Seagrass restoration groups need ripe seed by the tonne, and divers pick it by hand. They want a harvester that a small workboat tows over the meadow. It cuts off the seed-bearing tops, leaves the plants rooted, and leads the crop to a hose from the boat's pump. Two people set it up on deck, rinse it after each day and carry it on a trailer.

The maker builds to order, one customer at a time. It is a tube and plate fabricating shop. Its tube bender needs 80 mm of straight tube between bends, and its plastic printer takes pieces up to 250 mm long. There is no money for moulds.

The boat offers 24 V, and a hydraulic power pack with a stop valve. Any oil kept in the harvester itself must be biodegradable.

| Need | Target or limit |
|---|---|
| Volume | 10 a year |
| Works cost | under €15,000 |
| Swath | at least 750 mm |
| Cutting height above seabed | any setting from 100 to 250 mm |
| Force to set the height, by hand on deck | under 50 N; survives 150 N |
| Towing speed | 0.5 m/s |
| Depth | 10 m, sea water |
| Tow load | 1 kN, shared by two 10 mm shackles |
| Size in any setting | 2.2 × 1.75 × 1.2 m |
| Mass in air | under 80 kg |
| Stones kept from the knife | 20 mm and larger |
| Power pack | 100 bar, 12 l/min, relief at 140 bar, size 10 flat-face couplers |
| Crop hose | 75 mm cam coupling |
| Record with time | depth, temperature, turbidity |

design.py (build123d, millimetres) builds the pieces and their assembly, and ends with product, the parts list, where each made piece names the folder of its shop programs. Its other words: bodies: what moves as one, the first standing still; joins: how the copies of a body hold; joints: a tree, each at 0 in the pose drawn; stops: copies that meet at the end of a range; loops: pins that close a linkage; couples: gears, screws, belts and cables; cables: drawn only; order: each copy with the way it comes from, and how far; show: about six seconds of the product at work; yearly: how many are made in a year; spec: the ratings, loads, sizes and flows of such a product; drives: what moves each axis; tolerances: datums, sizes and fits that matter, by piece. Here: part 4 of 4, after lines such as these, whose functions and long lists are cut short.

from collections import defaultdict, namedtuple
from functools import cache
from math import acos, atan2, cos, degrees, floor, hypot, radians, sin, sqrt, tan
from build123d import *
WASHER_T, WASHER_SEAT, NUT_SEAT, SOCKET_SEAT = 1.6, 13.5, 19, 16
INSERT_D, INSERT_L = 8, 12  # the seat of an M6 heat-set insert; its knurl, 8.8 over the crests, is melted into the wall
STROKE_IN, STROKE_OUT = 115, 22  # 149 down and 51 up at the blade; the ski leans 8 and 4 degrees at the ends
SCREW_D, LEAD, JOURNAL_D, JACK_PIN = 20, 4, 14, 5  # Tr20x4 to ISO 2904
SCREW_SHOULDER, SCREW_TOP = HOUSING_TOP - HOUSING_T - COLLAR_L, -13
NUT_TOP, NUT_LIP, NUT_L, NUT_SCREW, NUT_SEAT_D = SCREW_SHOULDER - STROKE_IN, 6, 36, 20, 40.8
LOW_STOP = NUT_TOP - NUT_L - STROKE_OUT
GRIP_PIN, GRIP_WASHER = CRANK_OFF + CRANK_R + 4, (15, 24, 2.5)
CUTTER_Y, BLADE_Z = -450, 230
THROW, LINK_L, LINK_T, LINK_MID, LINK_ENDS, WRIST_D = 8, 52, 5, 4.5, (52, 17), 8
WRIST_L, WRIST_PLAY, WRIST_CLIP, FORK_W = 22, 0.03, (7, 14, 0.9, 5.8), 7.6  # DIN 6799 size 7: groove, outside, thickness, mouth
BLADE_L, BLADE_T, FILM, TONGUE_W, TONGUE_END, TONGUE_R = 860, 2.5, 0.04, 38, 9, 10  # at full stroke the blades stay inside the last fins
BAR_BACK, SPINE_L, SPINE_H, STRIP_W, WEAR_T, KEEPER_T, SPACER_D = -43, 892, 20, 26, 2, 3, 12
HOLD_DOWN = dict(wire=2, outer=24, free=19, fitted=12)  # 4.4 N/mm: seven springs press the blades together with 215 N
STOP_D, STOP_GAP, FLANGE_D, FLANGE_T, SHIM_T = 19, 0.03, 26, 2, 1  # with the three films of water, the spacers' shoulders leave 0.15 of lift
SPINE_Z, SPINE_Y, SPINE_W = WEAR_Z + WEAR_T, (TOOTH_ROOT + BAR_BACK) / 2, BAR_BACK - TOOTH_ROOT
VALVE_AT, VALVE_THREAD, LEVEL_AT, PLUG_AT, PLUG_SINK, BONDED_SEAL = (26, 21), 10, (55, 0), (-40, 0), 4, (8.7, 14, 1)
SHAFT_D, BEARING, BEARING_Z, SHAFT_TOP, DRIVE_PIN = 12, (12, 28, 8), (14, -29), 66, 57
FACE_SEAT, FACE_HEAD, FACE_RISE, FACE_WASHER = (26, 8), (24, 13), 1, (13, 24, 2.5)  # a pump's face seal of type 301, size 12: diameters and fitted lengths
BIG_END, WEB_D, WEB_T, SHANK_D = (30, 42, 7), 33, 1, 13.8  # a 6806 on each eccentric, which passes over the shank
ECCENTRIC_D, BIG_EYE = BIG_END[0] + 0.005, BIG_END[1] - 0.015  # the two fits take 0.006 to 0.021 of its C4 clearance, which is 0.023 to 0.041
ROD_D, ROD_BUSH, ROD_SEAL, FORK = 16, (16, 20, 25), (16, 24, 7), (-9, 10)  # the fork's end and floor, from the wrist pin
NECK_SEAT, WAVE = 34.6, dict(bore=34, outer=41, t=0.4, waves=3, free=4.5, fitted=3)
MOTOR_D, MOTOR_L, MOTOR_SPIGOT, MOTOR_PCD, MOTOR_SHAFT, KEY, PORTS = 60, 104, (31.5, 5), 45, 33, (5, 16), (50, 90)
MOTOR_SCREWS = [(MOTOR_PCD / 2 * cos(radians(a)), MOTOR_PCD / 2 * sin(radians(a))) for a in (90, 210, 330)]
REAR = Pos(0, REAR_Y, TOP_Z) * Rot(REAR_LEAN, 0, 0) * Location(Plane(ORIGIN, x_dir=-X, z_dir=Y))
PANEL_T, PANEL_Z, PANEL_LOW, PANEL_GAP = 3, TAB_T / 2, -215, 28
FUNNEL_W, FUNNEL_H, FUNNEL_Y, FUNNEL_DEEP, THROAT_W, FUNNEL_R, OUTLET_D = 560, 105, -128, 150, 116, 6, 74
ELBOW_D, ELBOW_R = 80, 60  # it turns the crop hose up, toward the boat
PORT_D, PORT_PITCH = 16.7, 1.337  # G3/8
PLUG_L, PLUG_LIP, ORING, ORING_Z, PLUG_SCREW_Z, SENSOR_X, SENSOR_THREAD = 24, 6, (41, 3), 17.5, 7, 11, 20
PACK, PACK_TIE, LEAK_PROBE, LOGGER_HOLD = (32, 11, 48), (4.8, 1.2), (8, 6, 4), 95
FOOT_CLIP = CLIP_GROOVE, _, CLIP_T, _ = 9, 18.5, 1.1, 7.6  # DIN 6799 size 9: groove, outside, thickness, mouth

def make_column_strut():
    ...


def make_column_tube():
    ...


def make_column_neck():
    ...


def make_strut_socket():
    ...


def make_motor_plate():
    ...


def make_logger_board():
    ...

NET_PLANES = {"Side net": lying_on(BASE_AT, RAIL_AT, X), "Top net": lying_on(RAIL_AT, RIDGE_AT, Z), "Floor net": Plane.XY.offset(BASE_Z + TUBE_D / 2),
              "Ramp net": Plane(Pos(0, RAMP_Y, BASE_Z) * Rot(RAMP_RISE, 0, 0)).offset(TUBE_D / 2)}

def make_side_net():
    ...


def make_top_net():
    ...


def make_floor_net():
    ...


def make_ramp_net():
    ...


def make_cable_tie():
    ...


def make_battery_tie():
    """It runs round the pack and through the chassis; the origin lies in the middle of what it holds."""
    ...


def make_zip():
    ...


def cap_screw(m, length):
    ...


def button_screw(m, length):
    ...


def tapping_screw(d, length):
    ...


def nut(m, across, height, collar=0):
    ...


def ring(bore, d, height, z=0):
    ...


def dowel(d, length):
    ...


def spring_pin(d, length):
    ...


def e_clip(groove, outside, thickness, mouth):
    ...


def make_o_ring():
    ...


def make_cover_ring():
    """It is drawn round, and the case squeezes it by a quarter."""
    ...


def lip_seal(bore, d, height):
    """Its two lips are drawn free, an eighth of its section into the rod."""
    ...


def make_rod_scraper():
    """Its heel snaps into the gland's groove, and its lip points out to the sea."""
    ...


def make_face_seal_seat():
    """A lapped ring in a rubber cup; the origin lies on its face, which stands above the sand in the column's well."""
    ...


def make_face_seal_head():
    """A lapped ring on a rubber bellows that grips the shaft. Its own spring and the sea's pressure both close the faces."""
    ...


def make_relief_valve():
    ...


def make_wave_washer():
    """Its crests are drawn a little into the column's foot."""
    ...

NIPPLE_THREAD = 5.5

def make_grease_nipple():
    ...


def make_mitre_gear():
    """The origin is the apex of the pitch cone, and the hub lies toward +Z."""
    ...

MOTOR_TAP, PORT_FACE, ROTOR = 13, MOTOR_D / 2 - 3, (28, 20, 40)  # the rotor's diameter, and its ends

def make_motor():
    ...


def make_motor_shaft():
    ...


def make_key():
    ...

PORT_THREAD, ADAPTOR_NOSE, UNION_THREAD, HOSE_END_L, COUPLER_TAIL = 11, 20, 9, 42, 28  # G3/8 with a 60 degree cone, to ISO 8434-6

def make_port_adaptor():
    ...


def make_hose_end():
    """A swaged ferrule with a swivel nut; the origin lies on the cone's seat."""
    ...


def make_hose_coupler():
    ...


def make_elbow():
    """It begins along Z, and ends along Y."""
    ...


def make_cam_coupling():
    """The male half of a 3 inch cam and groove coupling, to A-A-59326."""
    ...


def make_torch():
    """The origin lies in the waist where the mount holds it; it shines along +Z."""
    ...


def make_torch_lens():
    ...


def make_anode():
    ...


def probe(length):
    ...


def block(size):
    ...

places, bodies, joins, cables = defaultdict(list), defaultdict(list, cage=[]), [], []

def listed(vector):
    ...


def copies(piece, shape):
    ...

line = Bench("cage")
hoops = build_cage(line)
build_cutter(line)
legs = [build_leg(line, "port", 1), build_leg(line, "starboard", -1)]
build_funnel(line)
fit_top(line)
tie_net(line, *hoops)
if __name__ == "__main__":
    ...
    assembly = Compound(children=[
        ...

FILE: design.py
        *copies("Column strut", make_column_strut()),  # Column strut
        *copies("Strut socket", make_strut_socket()),  # Strut socket
        *copies("Column tube", make_column_tube()),  # Column tube
        *copies("Column neck", make_column_neck()),  # Column neck
        *copies("Motor plate", make_motor_plate()),  # Motor plate
        *copies("Logger board", make_logger_board()),  # Logger board
        *copies("O-ring", make_o_ring()),  # O-ring
        *copies("Cover ring", make_cover_ring()),  # Cover ring
        *copies("Bonded seal", ring(*BONDED_SEAL)),  # Bonded seal
        *copies("Rod seal", lip_seal(*ROD_SEAL)),  # Rod seal
        *copies("Rod scraper", make_rod_scraper()),  # Rod scraper
        *copies("Rod bush", ring(*ROD_BUSH)),  # Rod bush
        *copies("Relief valve", make_relief_valve()),  # Relief valve
        *copies("Laminated shim", ring(6.4, SPACER_D, SHIM_T)),  # Laminated shim
        *copies("Grease nipple", make_grease_nipple()),  # Grease nipple
        *copies("Wave washer", make_wave_washer()),  # Wave washer
        *copies("Hold-down spring", ring(HOLD_DOWN["outer"] - 2 * HOLD_DOWN["wire"], HOLD_DOWN["outer"], HOLD_DOWN["fitted"])),  # Hold-down spring
        *copies("Large washer", ring(6.4, 18, WASHER_T)),  # Large washer
        *copies("Mitre gear", make_mitre_gear()),  # Mitre gear
        *copies("Face seal seat", make_face_seal_seat()),  # Face seal seat
        *copies("Face seal head", make_face_seal_head()),  # Face seal head
        *copies("Motor", make_motor()),  # Motor
        *copies("Motor shaft", make_motor_shaft()),  # Motor shaft
        *copies("Motor key", make_key()),  # Motor key
        *copies("Port adaptor", make_port_adaptor()),  # Port adaptor
        *copies("Hose end", make_hose_end()),  # Hose end
        *copies("Hose coupler", make_hose_coupler()),  # Hose coupler
        *copies("Bulkhead nut", nut(PORT_D, 24, 8)),  # Bulkhead nut
        *copies("Elbow", make_elbow()),  # Elbow
        *copies("Cam coupling", make_cam_coupling()),  # Cam coupling
        *copies("Torch", make_torch()),  # Torch
        *copies("Torch lens", make_torch_lens()),  # Torch lens
        *copies("Anode", make_anode()),  # Anode
        *copies("Depth and temperature sensor", probe(12)),  # Depth and temperature sensor
        *copies("Turbidity sensor", probe(24)),  # Turbidity sensor
        *copies("Battery pack", block(PACK)),  # Battery pack
        *copies("Battery tie", make_battery_tie()),  # Battery tie
        *copies("Leak probe", block(LEAK_PROBE)),  # Leak probe
        *copies("Side net", make_side_net()),  # Side net
        *copies("Top net", make_top_net()),  # Top net
        *copies("Floor net", make_floor_net()),  # Floor net
        *copies("Ramp net", make_ramp_net()),  # Ramp net
        *copies("Zip", make_zip()),  # Zip
        *copies("Cable tie", make_cable_tie()),  # Cable tie
        *copies("Screw M6x25", cap_screw(6, 25)),  # Screw M6x25
        *copies("Screw M6x30", cap_screw(6, 30)),  # Screw M6x30
        *copies("Screw M6x40", cap_screw(6, 40)),  # Screw M6x40
        *copies("Screw M6x70", cap_screw(6, 70)),  # Screw M6x70
        *copies("Screw M8x10", cap_screw(8, 10)),  # Screw M8x10
        *copies("Screw M8x45", cap_screw(8, 45)),  # Screw M8x45
        *copies("Screw M8x75", cap_screw(8, 75)),  # Screw M8x75
        *copies("Screw M6x20, nylon patch", cap_screw(6, 20)),  # Screw M6x20, nylon patch
        *copies("Screw M6x25, nylon patch", cap_screw(6, 25)),  # Screw M6x25, nylon patch
        *copies("Screw M6x80, nylon patch", cap_screw(6, 80)),  # Screw M6x80, nylon patch
        *copies("Screw M8x35, nylon patch", cap_screw(8, 35)),  # Screw M8x35, nylon patch
        *copies("Spine bolt, thread lock", button_screw(6, 45)),  # Spine bolt, thread lock
        *copies("Button screw M6x50", button_screw(6, 50)),  # Button screw M6x50
        *copies("Button screw M4x16", button_screw(4, 16)),  # Button screw M4x16
        *copies("Blade bolt, thread lock", button_screw(6, 40)),  # Blade bolt, thread lock
        *copies("Knife screw, thread lock", button_screw(6, 12)),  # Knife screw, thread lock
        *copies("Motor screw, thread lock", button_screw(6, 16)),  # Motor screw, thread lock
        *copies("Batten screw, thread lock", button_screw(6, 20)),  # Batten screw, thread lock
        *copies("End screw, thread lock", button_screw(6, 12)),  # End screw, thread lock
        *copies("Gland screw, thread lock", button_screw(4, 20)),  # Gland screw, thread lock
        *copies("Nut screw, thread lock", cap_screw(5, 6)),  # Nut screw, thread lock
        *copies("Tapping screw 2.9", tapping_screw(2.9, 9.5)),  # Tapping screw 2.9
        *copies("Tapping screw 4.8", tapping_screw(4.8, 32)),  # Tapping screw 4.8
        *copies("Washer M6", ring(6.4, 12, WASHER_T)),  # Washer M6
        *copies("Washer M8", ring(8.4, 16, WASHER_T)),  # Washer M8
        *copies("Washer M12", ring(*FACE_WASHER)),  # Washer M12
        *copies("Grip washer", ring(*GRIP_WASHER)),  # Grip washer
        *copies("Lock nut M6", nut(6, 10, 5.2, 1.8)),  # Lock nut M6
        *copies("Lock nut M8", nut(8, 13, 6.8, 2.4)),  # Lock nut M8
        *copies("Insert M6", ring(6, INSERT_D, INSERT_L, -INSERT_L)),  # Insert M6
        *copies("Dowel 5x16", dowel(5, 16)),  # Dowel 5x16
        *copies("Dowel 10x55", dowel(10, 55)),  # Dowel 10x55
        *copies("Spring pin 5x16", spring_pin(5, 16)),  # Spring pin 5x16
        *copies("Spring pin 5x20", spring_pin(5, 20)),  # Spring pin 5x20
        *copies("Spring pin 5x28", spring_pin(5, 28)),  # Spring pin 5x28
        *copies("Spring pin 5x32", spring_pin(5, 32)),  # Spring pin 5x32
        *copies("E-clip", e_clip(*FOOT_CLIP)),  # E-clip
        *copies("Wrist clip", e_clip(*WRIST_CLIP)),  # Wrist clip
        *copies("Bearing inner ring", ring(BEARING[0], 17.1, BEARING[2])),  # Bearing inner ring
        *copies("Bearing outer ring", ring(17.3, BEARING[1], BEARING[2])),  # Bearing outer ring
        *copies("Big end inner ring", ring(BIG_END[0], 33.6, BIG_END[2])),  # Big end inner ring
        *copies("Big end outer ring", ring(33.8, BIG_END[1], BIG_END[2])),  # Big end outer ring
    ])

YELLOW, BLACK = "#f7b500 paint", "#18181a plastic"
TUBING, SHEET, BAR, A4, HARD, ACETAL = "aluminium 6063-T6", "aluminium 5052-H32", "aluminium 6061-T6", "stainless steel 316", "stainless steel 420", "acetal (POM)"
MOTOR = "hydraulic orbital motor of the OMM size, 8 cm3, 100 bar, 11 N m, 1950 rpm, sea-water build: stainless shaft, excluder seal, epoxy coat"
FACE_SEAL = "mechanical face seal type 301, 12 x 24 x 13, seat 26 x 8, silicon carbide faces, FKM bellows, 316 spring, 6 bar, 10 m/s"
TORCH = "diving torch 10 W with its own protected cell and switch, sealed to 100 m"
# Screws in tapped metal are locked; the cap screws by a nylon patch to DIN 267-28, as liquid lockers crack PETG.
STANDARD = {
    **{name: f"ISO4762 {name.split()[1].rstrip(',')}" for name in places if name.startswith("Screw")},
    "Spine bolt, thread lock": "ISO7380 M6x45", "Button screw M6x50": "ISO7380 M6x50", "Button screw M4x16": "ISO7380 M4x16", "Blade bolt, thread lock": "ISO7380 M6x40",
    "Knife screw, thread lock": "ISO7380 M6x12", "Motor screw, thread lock": "ISO7380 M6x16", "Batten screw, thread lock": "ISO7380 M6x20",
    "End screw, thread lock": "ISO7380 M6x12", "Gland screw, thread lock": "ISO7380 M4x20", "Nut screw, thread lock": "ISO4762 M5x6",
    "Tapping screw 2.9": "TAPPING 2.9x9.5", "Tapping screw 4.8": "TAPPING 4.8x32",
    "Washer M6": "ISO7089 M6", "Washer M8": "ISO7089 M8", "Washer M12": "ISO7089 M12", "Lock nut M6": "ISO7040 M6", "Lock nut M8": "ISO7040 M8",
    "Dowel 5x16": "ISO2338 5x16", "Dowel 10x55": "ISO2338 10x55", "E-clip": "DIN6799 9", "Wrist clip": "DIN6799 7",
}


def made(material, finish, *names):
    return {name: {"folder": name.lower().replace(" ", "_"), "material": material, "finish": finish} for name in names}


def bought(name, material, finish, **more):
    return {"bought": name, "material": material, "finish": finish, **more}


def thread(male, d, pitch, start, end):
    return {"male": male, "d": d, "pitch": pitch, "from": list(start), "to": list(end)}


pieces = {
    **made(TUBING, YELLOW, "Front hoop", "Rear hoop", "Rising rail A", "Rising rail B", "Swing bow A", "Swing bow B", "Ridge", "Top rail A", "Top rail B", "Side strut",
           "Cross tube", "Floor tube"),
    **made(SHEET, YELLOW, "Tow lug", "Funnel tab", "Cutter hanger", "Guard cover"),
    **made(SHEET, "aluminium", "Ski sole", "Ski wall", "Ski nose", "Ski pad"),
    **made(SHEET, "black paint", "Rear panel", "Funnel wall", "Funnel cheek", "Logger pad"),
    **made("PETG", BLACK, "Swing clamp", "Foot block", "Blade guard", "Head front", "Head rear", "Head strap", "Lamp mount", "Hose guide", "Logger cradle", "Sensor bay",
           "Logger chassis", "Fin strap"),
    **made("PETG", "#3c3e44 plastic", "Saddle base", "Saddle cap"),
    **made("PETG", "#f7b500 plastic", "Finned guide"),
    **made("PA12", BLACK, "Shoulder A", "Shoulder B", "Shoulder cap"),
    **made(ACETAL, BLACK, "Crank grip", "Wear strip", "Coupling sleeve", "Logger plug"),
    **made("acrylic", "clear", "Logger case"),
    **made(A4, "stainless steel", "Foot pin", "Outer tube", "Inner tube", "Swivel plate", "Swivel ring", "Foot plate", "Foot cheek", "Lead screw", "Stop collar", "Crank",
           "Retaining strip", "Drive tube", "Coupling", "Foot tongue", "Long sleeve", "Short sleeve", "Saddle sleeve", "Eccentric shaft"),
    **made(A4, "chrome", "Push rod"),
    **made(HARD, "stainless steel", "Blade", "Wrist pin"),
    **made("phosphor bronze", "bronze", "Tube guide", "Jack nut", "Thrust housing", "Crank bush", "Gear bush", "Blade link", "Blade spacer"),
    **made(BAR, "black anodised aluminium", "Spine", "Drive case", "Case cover", "Rod gland", "Net batten", "Case batten"),
    **made(BAR, "aluminium", "Column strut", "Strut socket", "Column tube", "Column neck", "Motor plate"),
    **made("FR4", "green", "Logger board"),
    **{name: {"bought": kind, "material": A4, "finish": "stainless steel"} for name, kind in STANDARD.items()},
    **{f"Bearing {name} ring": {"bought": "BEARING 6001", "material": HARD, "finish": "stainless steel"} for name in ("inner", "outer")},
    **{f"Big end {name} ring": bought("sealed stainless ball bearing 6806-2RS C4, 30 x 42 x 7", HARD, "stainless steel") for name in ("inner", "outer")},
    **{name: bought(f"coiled spring pin ISO 8750, {name.split()[-1]}", "stainless spring steel 301", "stainless steel") for name in places if name.startswith("Spring pin")},
    "Insert M6": bought("knurled heat-set insert for M6 screws, 12 long, for an 8 mm seat", A4, "stainless steel", threads=[thread(False, 6, 1, (0, 0, 0), (0, 0, -INSERT_L))]),
    "O-ring": {"bought": "ORING 41x3", "material": "rubber NBR"},
    "Cover ring": bought("O-ring 110 x 2, laid in its groove", "rubber NBR", "black rubber"),
    "Bonded seal": bought("bonded sealing washer 8.7 x 14 x 1, with NBR lip", A4, "stainless steel"),
    "Large washer": bought("large washer ISO 7093, 6.4 x 18", A4, "stainless steel"),
    "Grip washer": bought("small washer ISO 7092, 15 x 24", A4, "stainless steel"),
    "Hold-down spring": bought("compression spring, wire {wire}, {outer} outside, free length {free}, 4.4 N/mm, ground ends".format(**HOLD_DOWN), "stainless spring steel 301", "stainless steel"),
    "Wave washer": bought("wave washer {bore} x {outer} x {t}, free height {free}".format(**WAVE), "stainless spring steel 301", "stainless steel", flexible=True),
    "Mitre gear": bought("mitre gear module 3, 11 teeth, bore 14, duplex stainless steel 1.4462", A4, "stainless steel"),
    **{f"Face seal {part}": bought(FACE_SEAL, "rubber FKM", "black rubber", grams=12) for part in ("seat", "head")},
    "Rod seal": bought("double-acting rod seal 16 x 24 x 7, spring-loaded PTFE lips in an FKM body, 10 bar, 5 m/s", "rubber FKM", "black rubber"),
    "Rod scraper": bought("single-lip rod scraper 16 x 24 x 5/8, PTFE lip on an FKM heel, 5 m/s", "rubber FKM", "black rubber"),
    "Relief valve": bought("subsea relief valve M10 with O-ring, opens outward at 0.35 bar, tight to 100 m", A4, "stainless steel", grams=20,
                           threads=[thread(True, 10, 1.5, (0, 0, 0), (0, 0, -VALVE_THREAD))]),
    "Laminated shim": bought("laminated shim washer 6.4 x 12, peeled from 2 mm in layers of 0.05", A4, "stainless steel"),
    "Rod bush": bought("bronze bush ISO 4379, 16 x 20 x 25", "phosphor bronze", "bronze"),
    "Grease nipple": bought("grease nipple DIN 71412 A, 6 x 1", A4, "stainless steel", threads=[thread(True, 6, 1, (0, 0, 0), (0, 0, -NIPPLE_THREAD))]),
    "Motor": bought(MOTOR, "cast iron", "black paint", grams=1750, threads=[
        *(thread(False, 6, 1, (x, y, 0), (x, y, MOTOR_TAP)) for x, y in MOTOR_SCREWS),
        *(thread(False, PORT_D, PORT_PITCH, (0, PORT_FACE, z), (0, PORT_FACE - 13, z)) for z in PORTS)]),
    "Motor shaft": bought(MOTOR, A4, "stainless steel", grams=180),
    "Motor key": bought("parallel key DIN 6885 A 5 x 5 x 16", A4, "stainless steel"),
    "Port adaptor": bought("double male adaptor G3/8 with captive seal", A4, "stainless steel", threads=[
        thread(True, PORT_D, PORT_PITCH, (0, 0, 0), (0, 0, -PORT_THREAD)), thread(True, PORT_D, PORT_PITCH, (0, 0, ADAPTOR_NOSE - PORT_THREAD), (0, 0, ADAPTOR_NOSE))]),
    "Hose end": bought("swaged hose end with G3/8 swivel nut, for 10 mm hose", A4, "stainless steel", threads=[thread(False, PORT_D, PORT_PITCH, (0, 0, 0), (0, 0, -UNION_THREAD))]),
    "Hose coupler": bought("flat-face bulkhead coupler ISO 16028 size 10, tail G3/8", A4, "stainless steel", threads=[thread(True, PORT_D, PORT_PITCH, (0, 0, 0), (0, 0, -COUPLER_TAIL))]),
    "Bulkhead nut": bought("bulkhead nut G3/8", A4, "stainless steel", threads=[thread(False, PORT_D, PORT_PITCH, (0, 0, 0), (0, 0, 8))]),
    "Elbow": bought("short weld elbow 80 x 3, 90 degrees", BAR, "black paint"),
    "Cam coupling": bought("weld-on cam and groove coupling, 75 mm, male", BAR, "black paint"),
    "Torch": bought(TORCH, BAR, "#55585e anodised aluminium", grams=620),
    "Torch lens": bought(TORCH, "glass", "white plastic", grams=20),
    "Anode": bought("bolt-on zinc anode 84 x 30 x 18", "zinc", "zinc"),
    "Depth and temperature sensor": bought("pressure and temperature sensor MS5837-30BA in an M10 penetrator with O-ring, 3.3 V I2C", A4, "stainless steel", grams=18,
                                           threads=[thread(True, 10, 1.5, (0, 0, 0), (0, 0, -SENSOR_THREAD))]),
    "Turbidity sensor": bought("optical turbidity sensor in an M10 penetrator with O-ring, 3.3 V", "PC", BLACK, grams=15,
                               threads=[thread(True, 10, 1.5, (0, 0, 0), (0, 0, -SENSOR_THREAD))]),
    "Battery pack": bought("NiMH battery pack 3.6 V 0.8 Ah with lead and keyed plug", "PVC", "green plastic", grams=40),
    "Battery tie": bought("nylon cable tie 4.8 wide", "PA6", BLACK, flexible=True),
    "Leak probe": bought("self-adhesive sponge leak probe with lead and keyed plug", "foam", "white plastic", grams=1),
    **{name: bought(f"knotless polyester netting, 22 mm mesh, hemmed as the {name.lower()}", "fabric", "#6a6c72 fabric") for name in NET_PLANES},
    "Zip": bought("moulded zip no. 10, 600 long", "fabric", "black fabric", grams=25),
    "Cable tie": bought("nylon cable tie 7 wide", "PA6", "#ffd23c plastic", flexible=True),
}
pieces["Lead screw"]["threads"] = [thread(True, SCREW_D, LEAD, (0, 0, LOW_STOP), (0, 0, SCREW_SHOULDER))]
pieces["Jack nut"]["threads"] = [thread(False, SCREW_D, LEAD, (0, 0, -NUT_L), (0, 0, 0))]

on_bar = lambda x, z: [x, CUTTER_Y, BLADE_Z + z]
cutter_joints = [{"name": "cutter", "type": "hinge", "on": "cage", "moves": "eccentric", "at": on_bar(0, 0), "axis": [0, 0, 1]}]
cutter_loops = []
for name, s in (("upper", 1), ("lower", -1)):
    z = s * LINK_MID
    cutter_joints += [{"name": f"{name} link", "type": "hinge", "on": "eccentric", "moves": f"{name} link", "at": on_bar(s * THROW, z), "axis": [0, 0, 1]},
                      {"name": f"{name} blade", "type": "slide", "on": "cage", "moves": f"{name} blade", "at": [0, CUTTER_Y + SPINE_Y, BLADE_Z + s * BLADE_T / 2], "axis": [1, 0, 0]}]
    cutter_loops.append({"between": [f"{name} link", f"{name} blade"], "at": on_bar(s * (THROW + LINK_L), z), "axis": [0, 0, 1]})


def in_funnel(depth, rise=0):
    return listed((REAR * Pos(0, FUNNEL_Y + rise, PANEL_Z + depth)).position)


def legs_at(turns):
    return {f"{side} crank": 360 * turns for side in ("port", "starboard")}


product = {
    "name": "Towed underwater seagrass seed harvester",
    "yearly": 10,
    "pieces": pieces,
    "bodies": dict(bodies),  # the cage is the body that stands still, though in use the skis stay down and the cage moves
    "joins": joins,
    "joints": cutter_joints + [joint for leg in legs for joint in leg["joints"]],
    "loops": cutter_loops + [loop for leg in legs for loop in leg["loops"]],
    "couples": [couple for leg in legs for couple in leg["couples"]],
    "stops": [stop for leg in legs for stop in leg["stops"]],
    "drives": [{"joint": "cutter", "by": ["Motor-1", "Motor shaft-1"], "rated": 11, "peak": 15, "speed": 9000, "brake": False}],
    # Oil: 100 bar and 12 l/min from the power pack on deck, whose relief valve limits a jam at 140 bar and whose stop valve
    #   is locked shut while the sled is out of the water. Its two 10 mm hoses come down the tow line and through the finned guide, and loop at R100
    #   to the couplers in the rear panel; from there two more, with a swivel nut at each end, run under the ridge to the motor.
    # Crop: the 75 mm hose rises straight from the elbow to the boat, and carries no tow load.
    # Logger: 3.6 V from its own pack, switched and fused at 0.2 A, and 3.3 V from the board's regulator; a lead with a keyed plug runs to the
    #   depth and temperature sensor (I2C), the turbidity sensor (switched supply, analogue input) and the leak probe (input).
    # Torches: each has its own cell and switch, and no cable.
    "cables": cables,
    "tolerances": {"Eccentric shaft": {"features": [{"at": [s * (THROW + ECCENTRIC_D / 2), 0, s * LINK_MID], "size": [-0.003, 0.003], "ra": 0.4} for s in (-1, 1)]},
                   "Blade link": {"features": [{"at": [0, 0, LINK_T / 2], "size": "JS6", "ra": 0.8}]}},
    "order": line.steps,
    "show": [{"light": True, "seconds": 0.5},
             {"move": {"cutter": 1080}, "seconds": 1.5, "steady": True},
             {"move": {**legs_at(-25), "cutter": 2160}, "seconds": 2, "steady": True},
             {"move": {**legs_at(0), "cutter": 3240}, "seconds": 2, "steady": True}],
    # Only the drive case, the logger, the torches and the oil circuit are sealed; the rest floods and drains
    "spec": {"grams": 70000, "depth_m": 10, "use": "outdoor, sea water", "ip": 68,
             "loads": [*({"on": lug, "newtons": 500, "way": [0, -0.87, 0.5]} for lug in ("Tow lug-1", "Tow lug-2")),
                       {"joint": "cutter", "newton_metres": 15}, {"joint": "port crank", "newtons": 150}],
             "work": [{"drive": "cutter", "by": "motor", "out": "upper blade", "travel": 2 * THROW, "newtons": 500, "rated": 11000},
                      {"drive": "port crank", "by": "hand", "out": "port foot", "travel": STROKE_IN + STROKE_OUT, "newtons": 1000}],
             "flows": [{"of": "sea water", "bar": 0.5, "in": in_funnel(10), "out": in_funnel(FUNNEL_DEEP + 2 * PANEL_T + ELBOW_R, ELBOW_R + 65), "bore": 70}]},
}
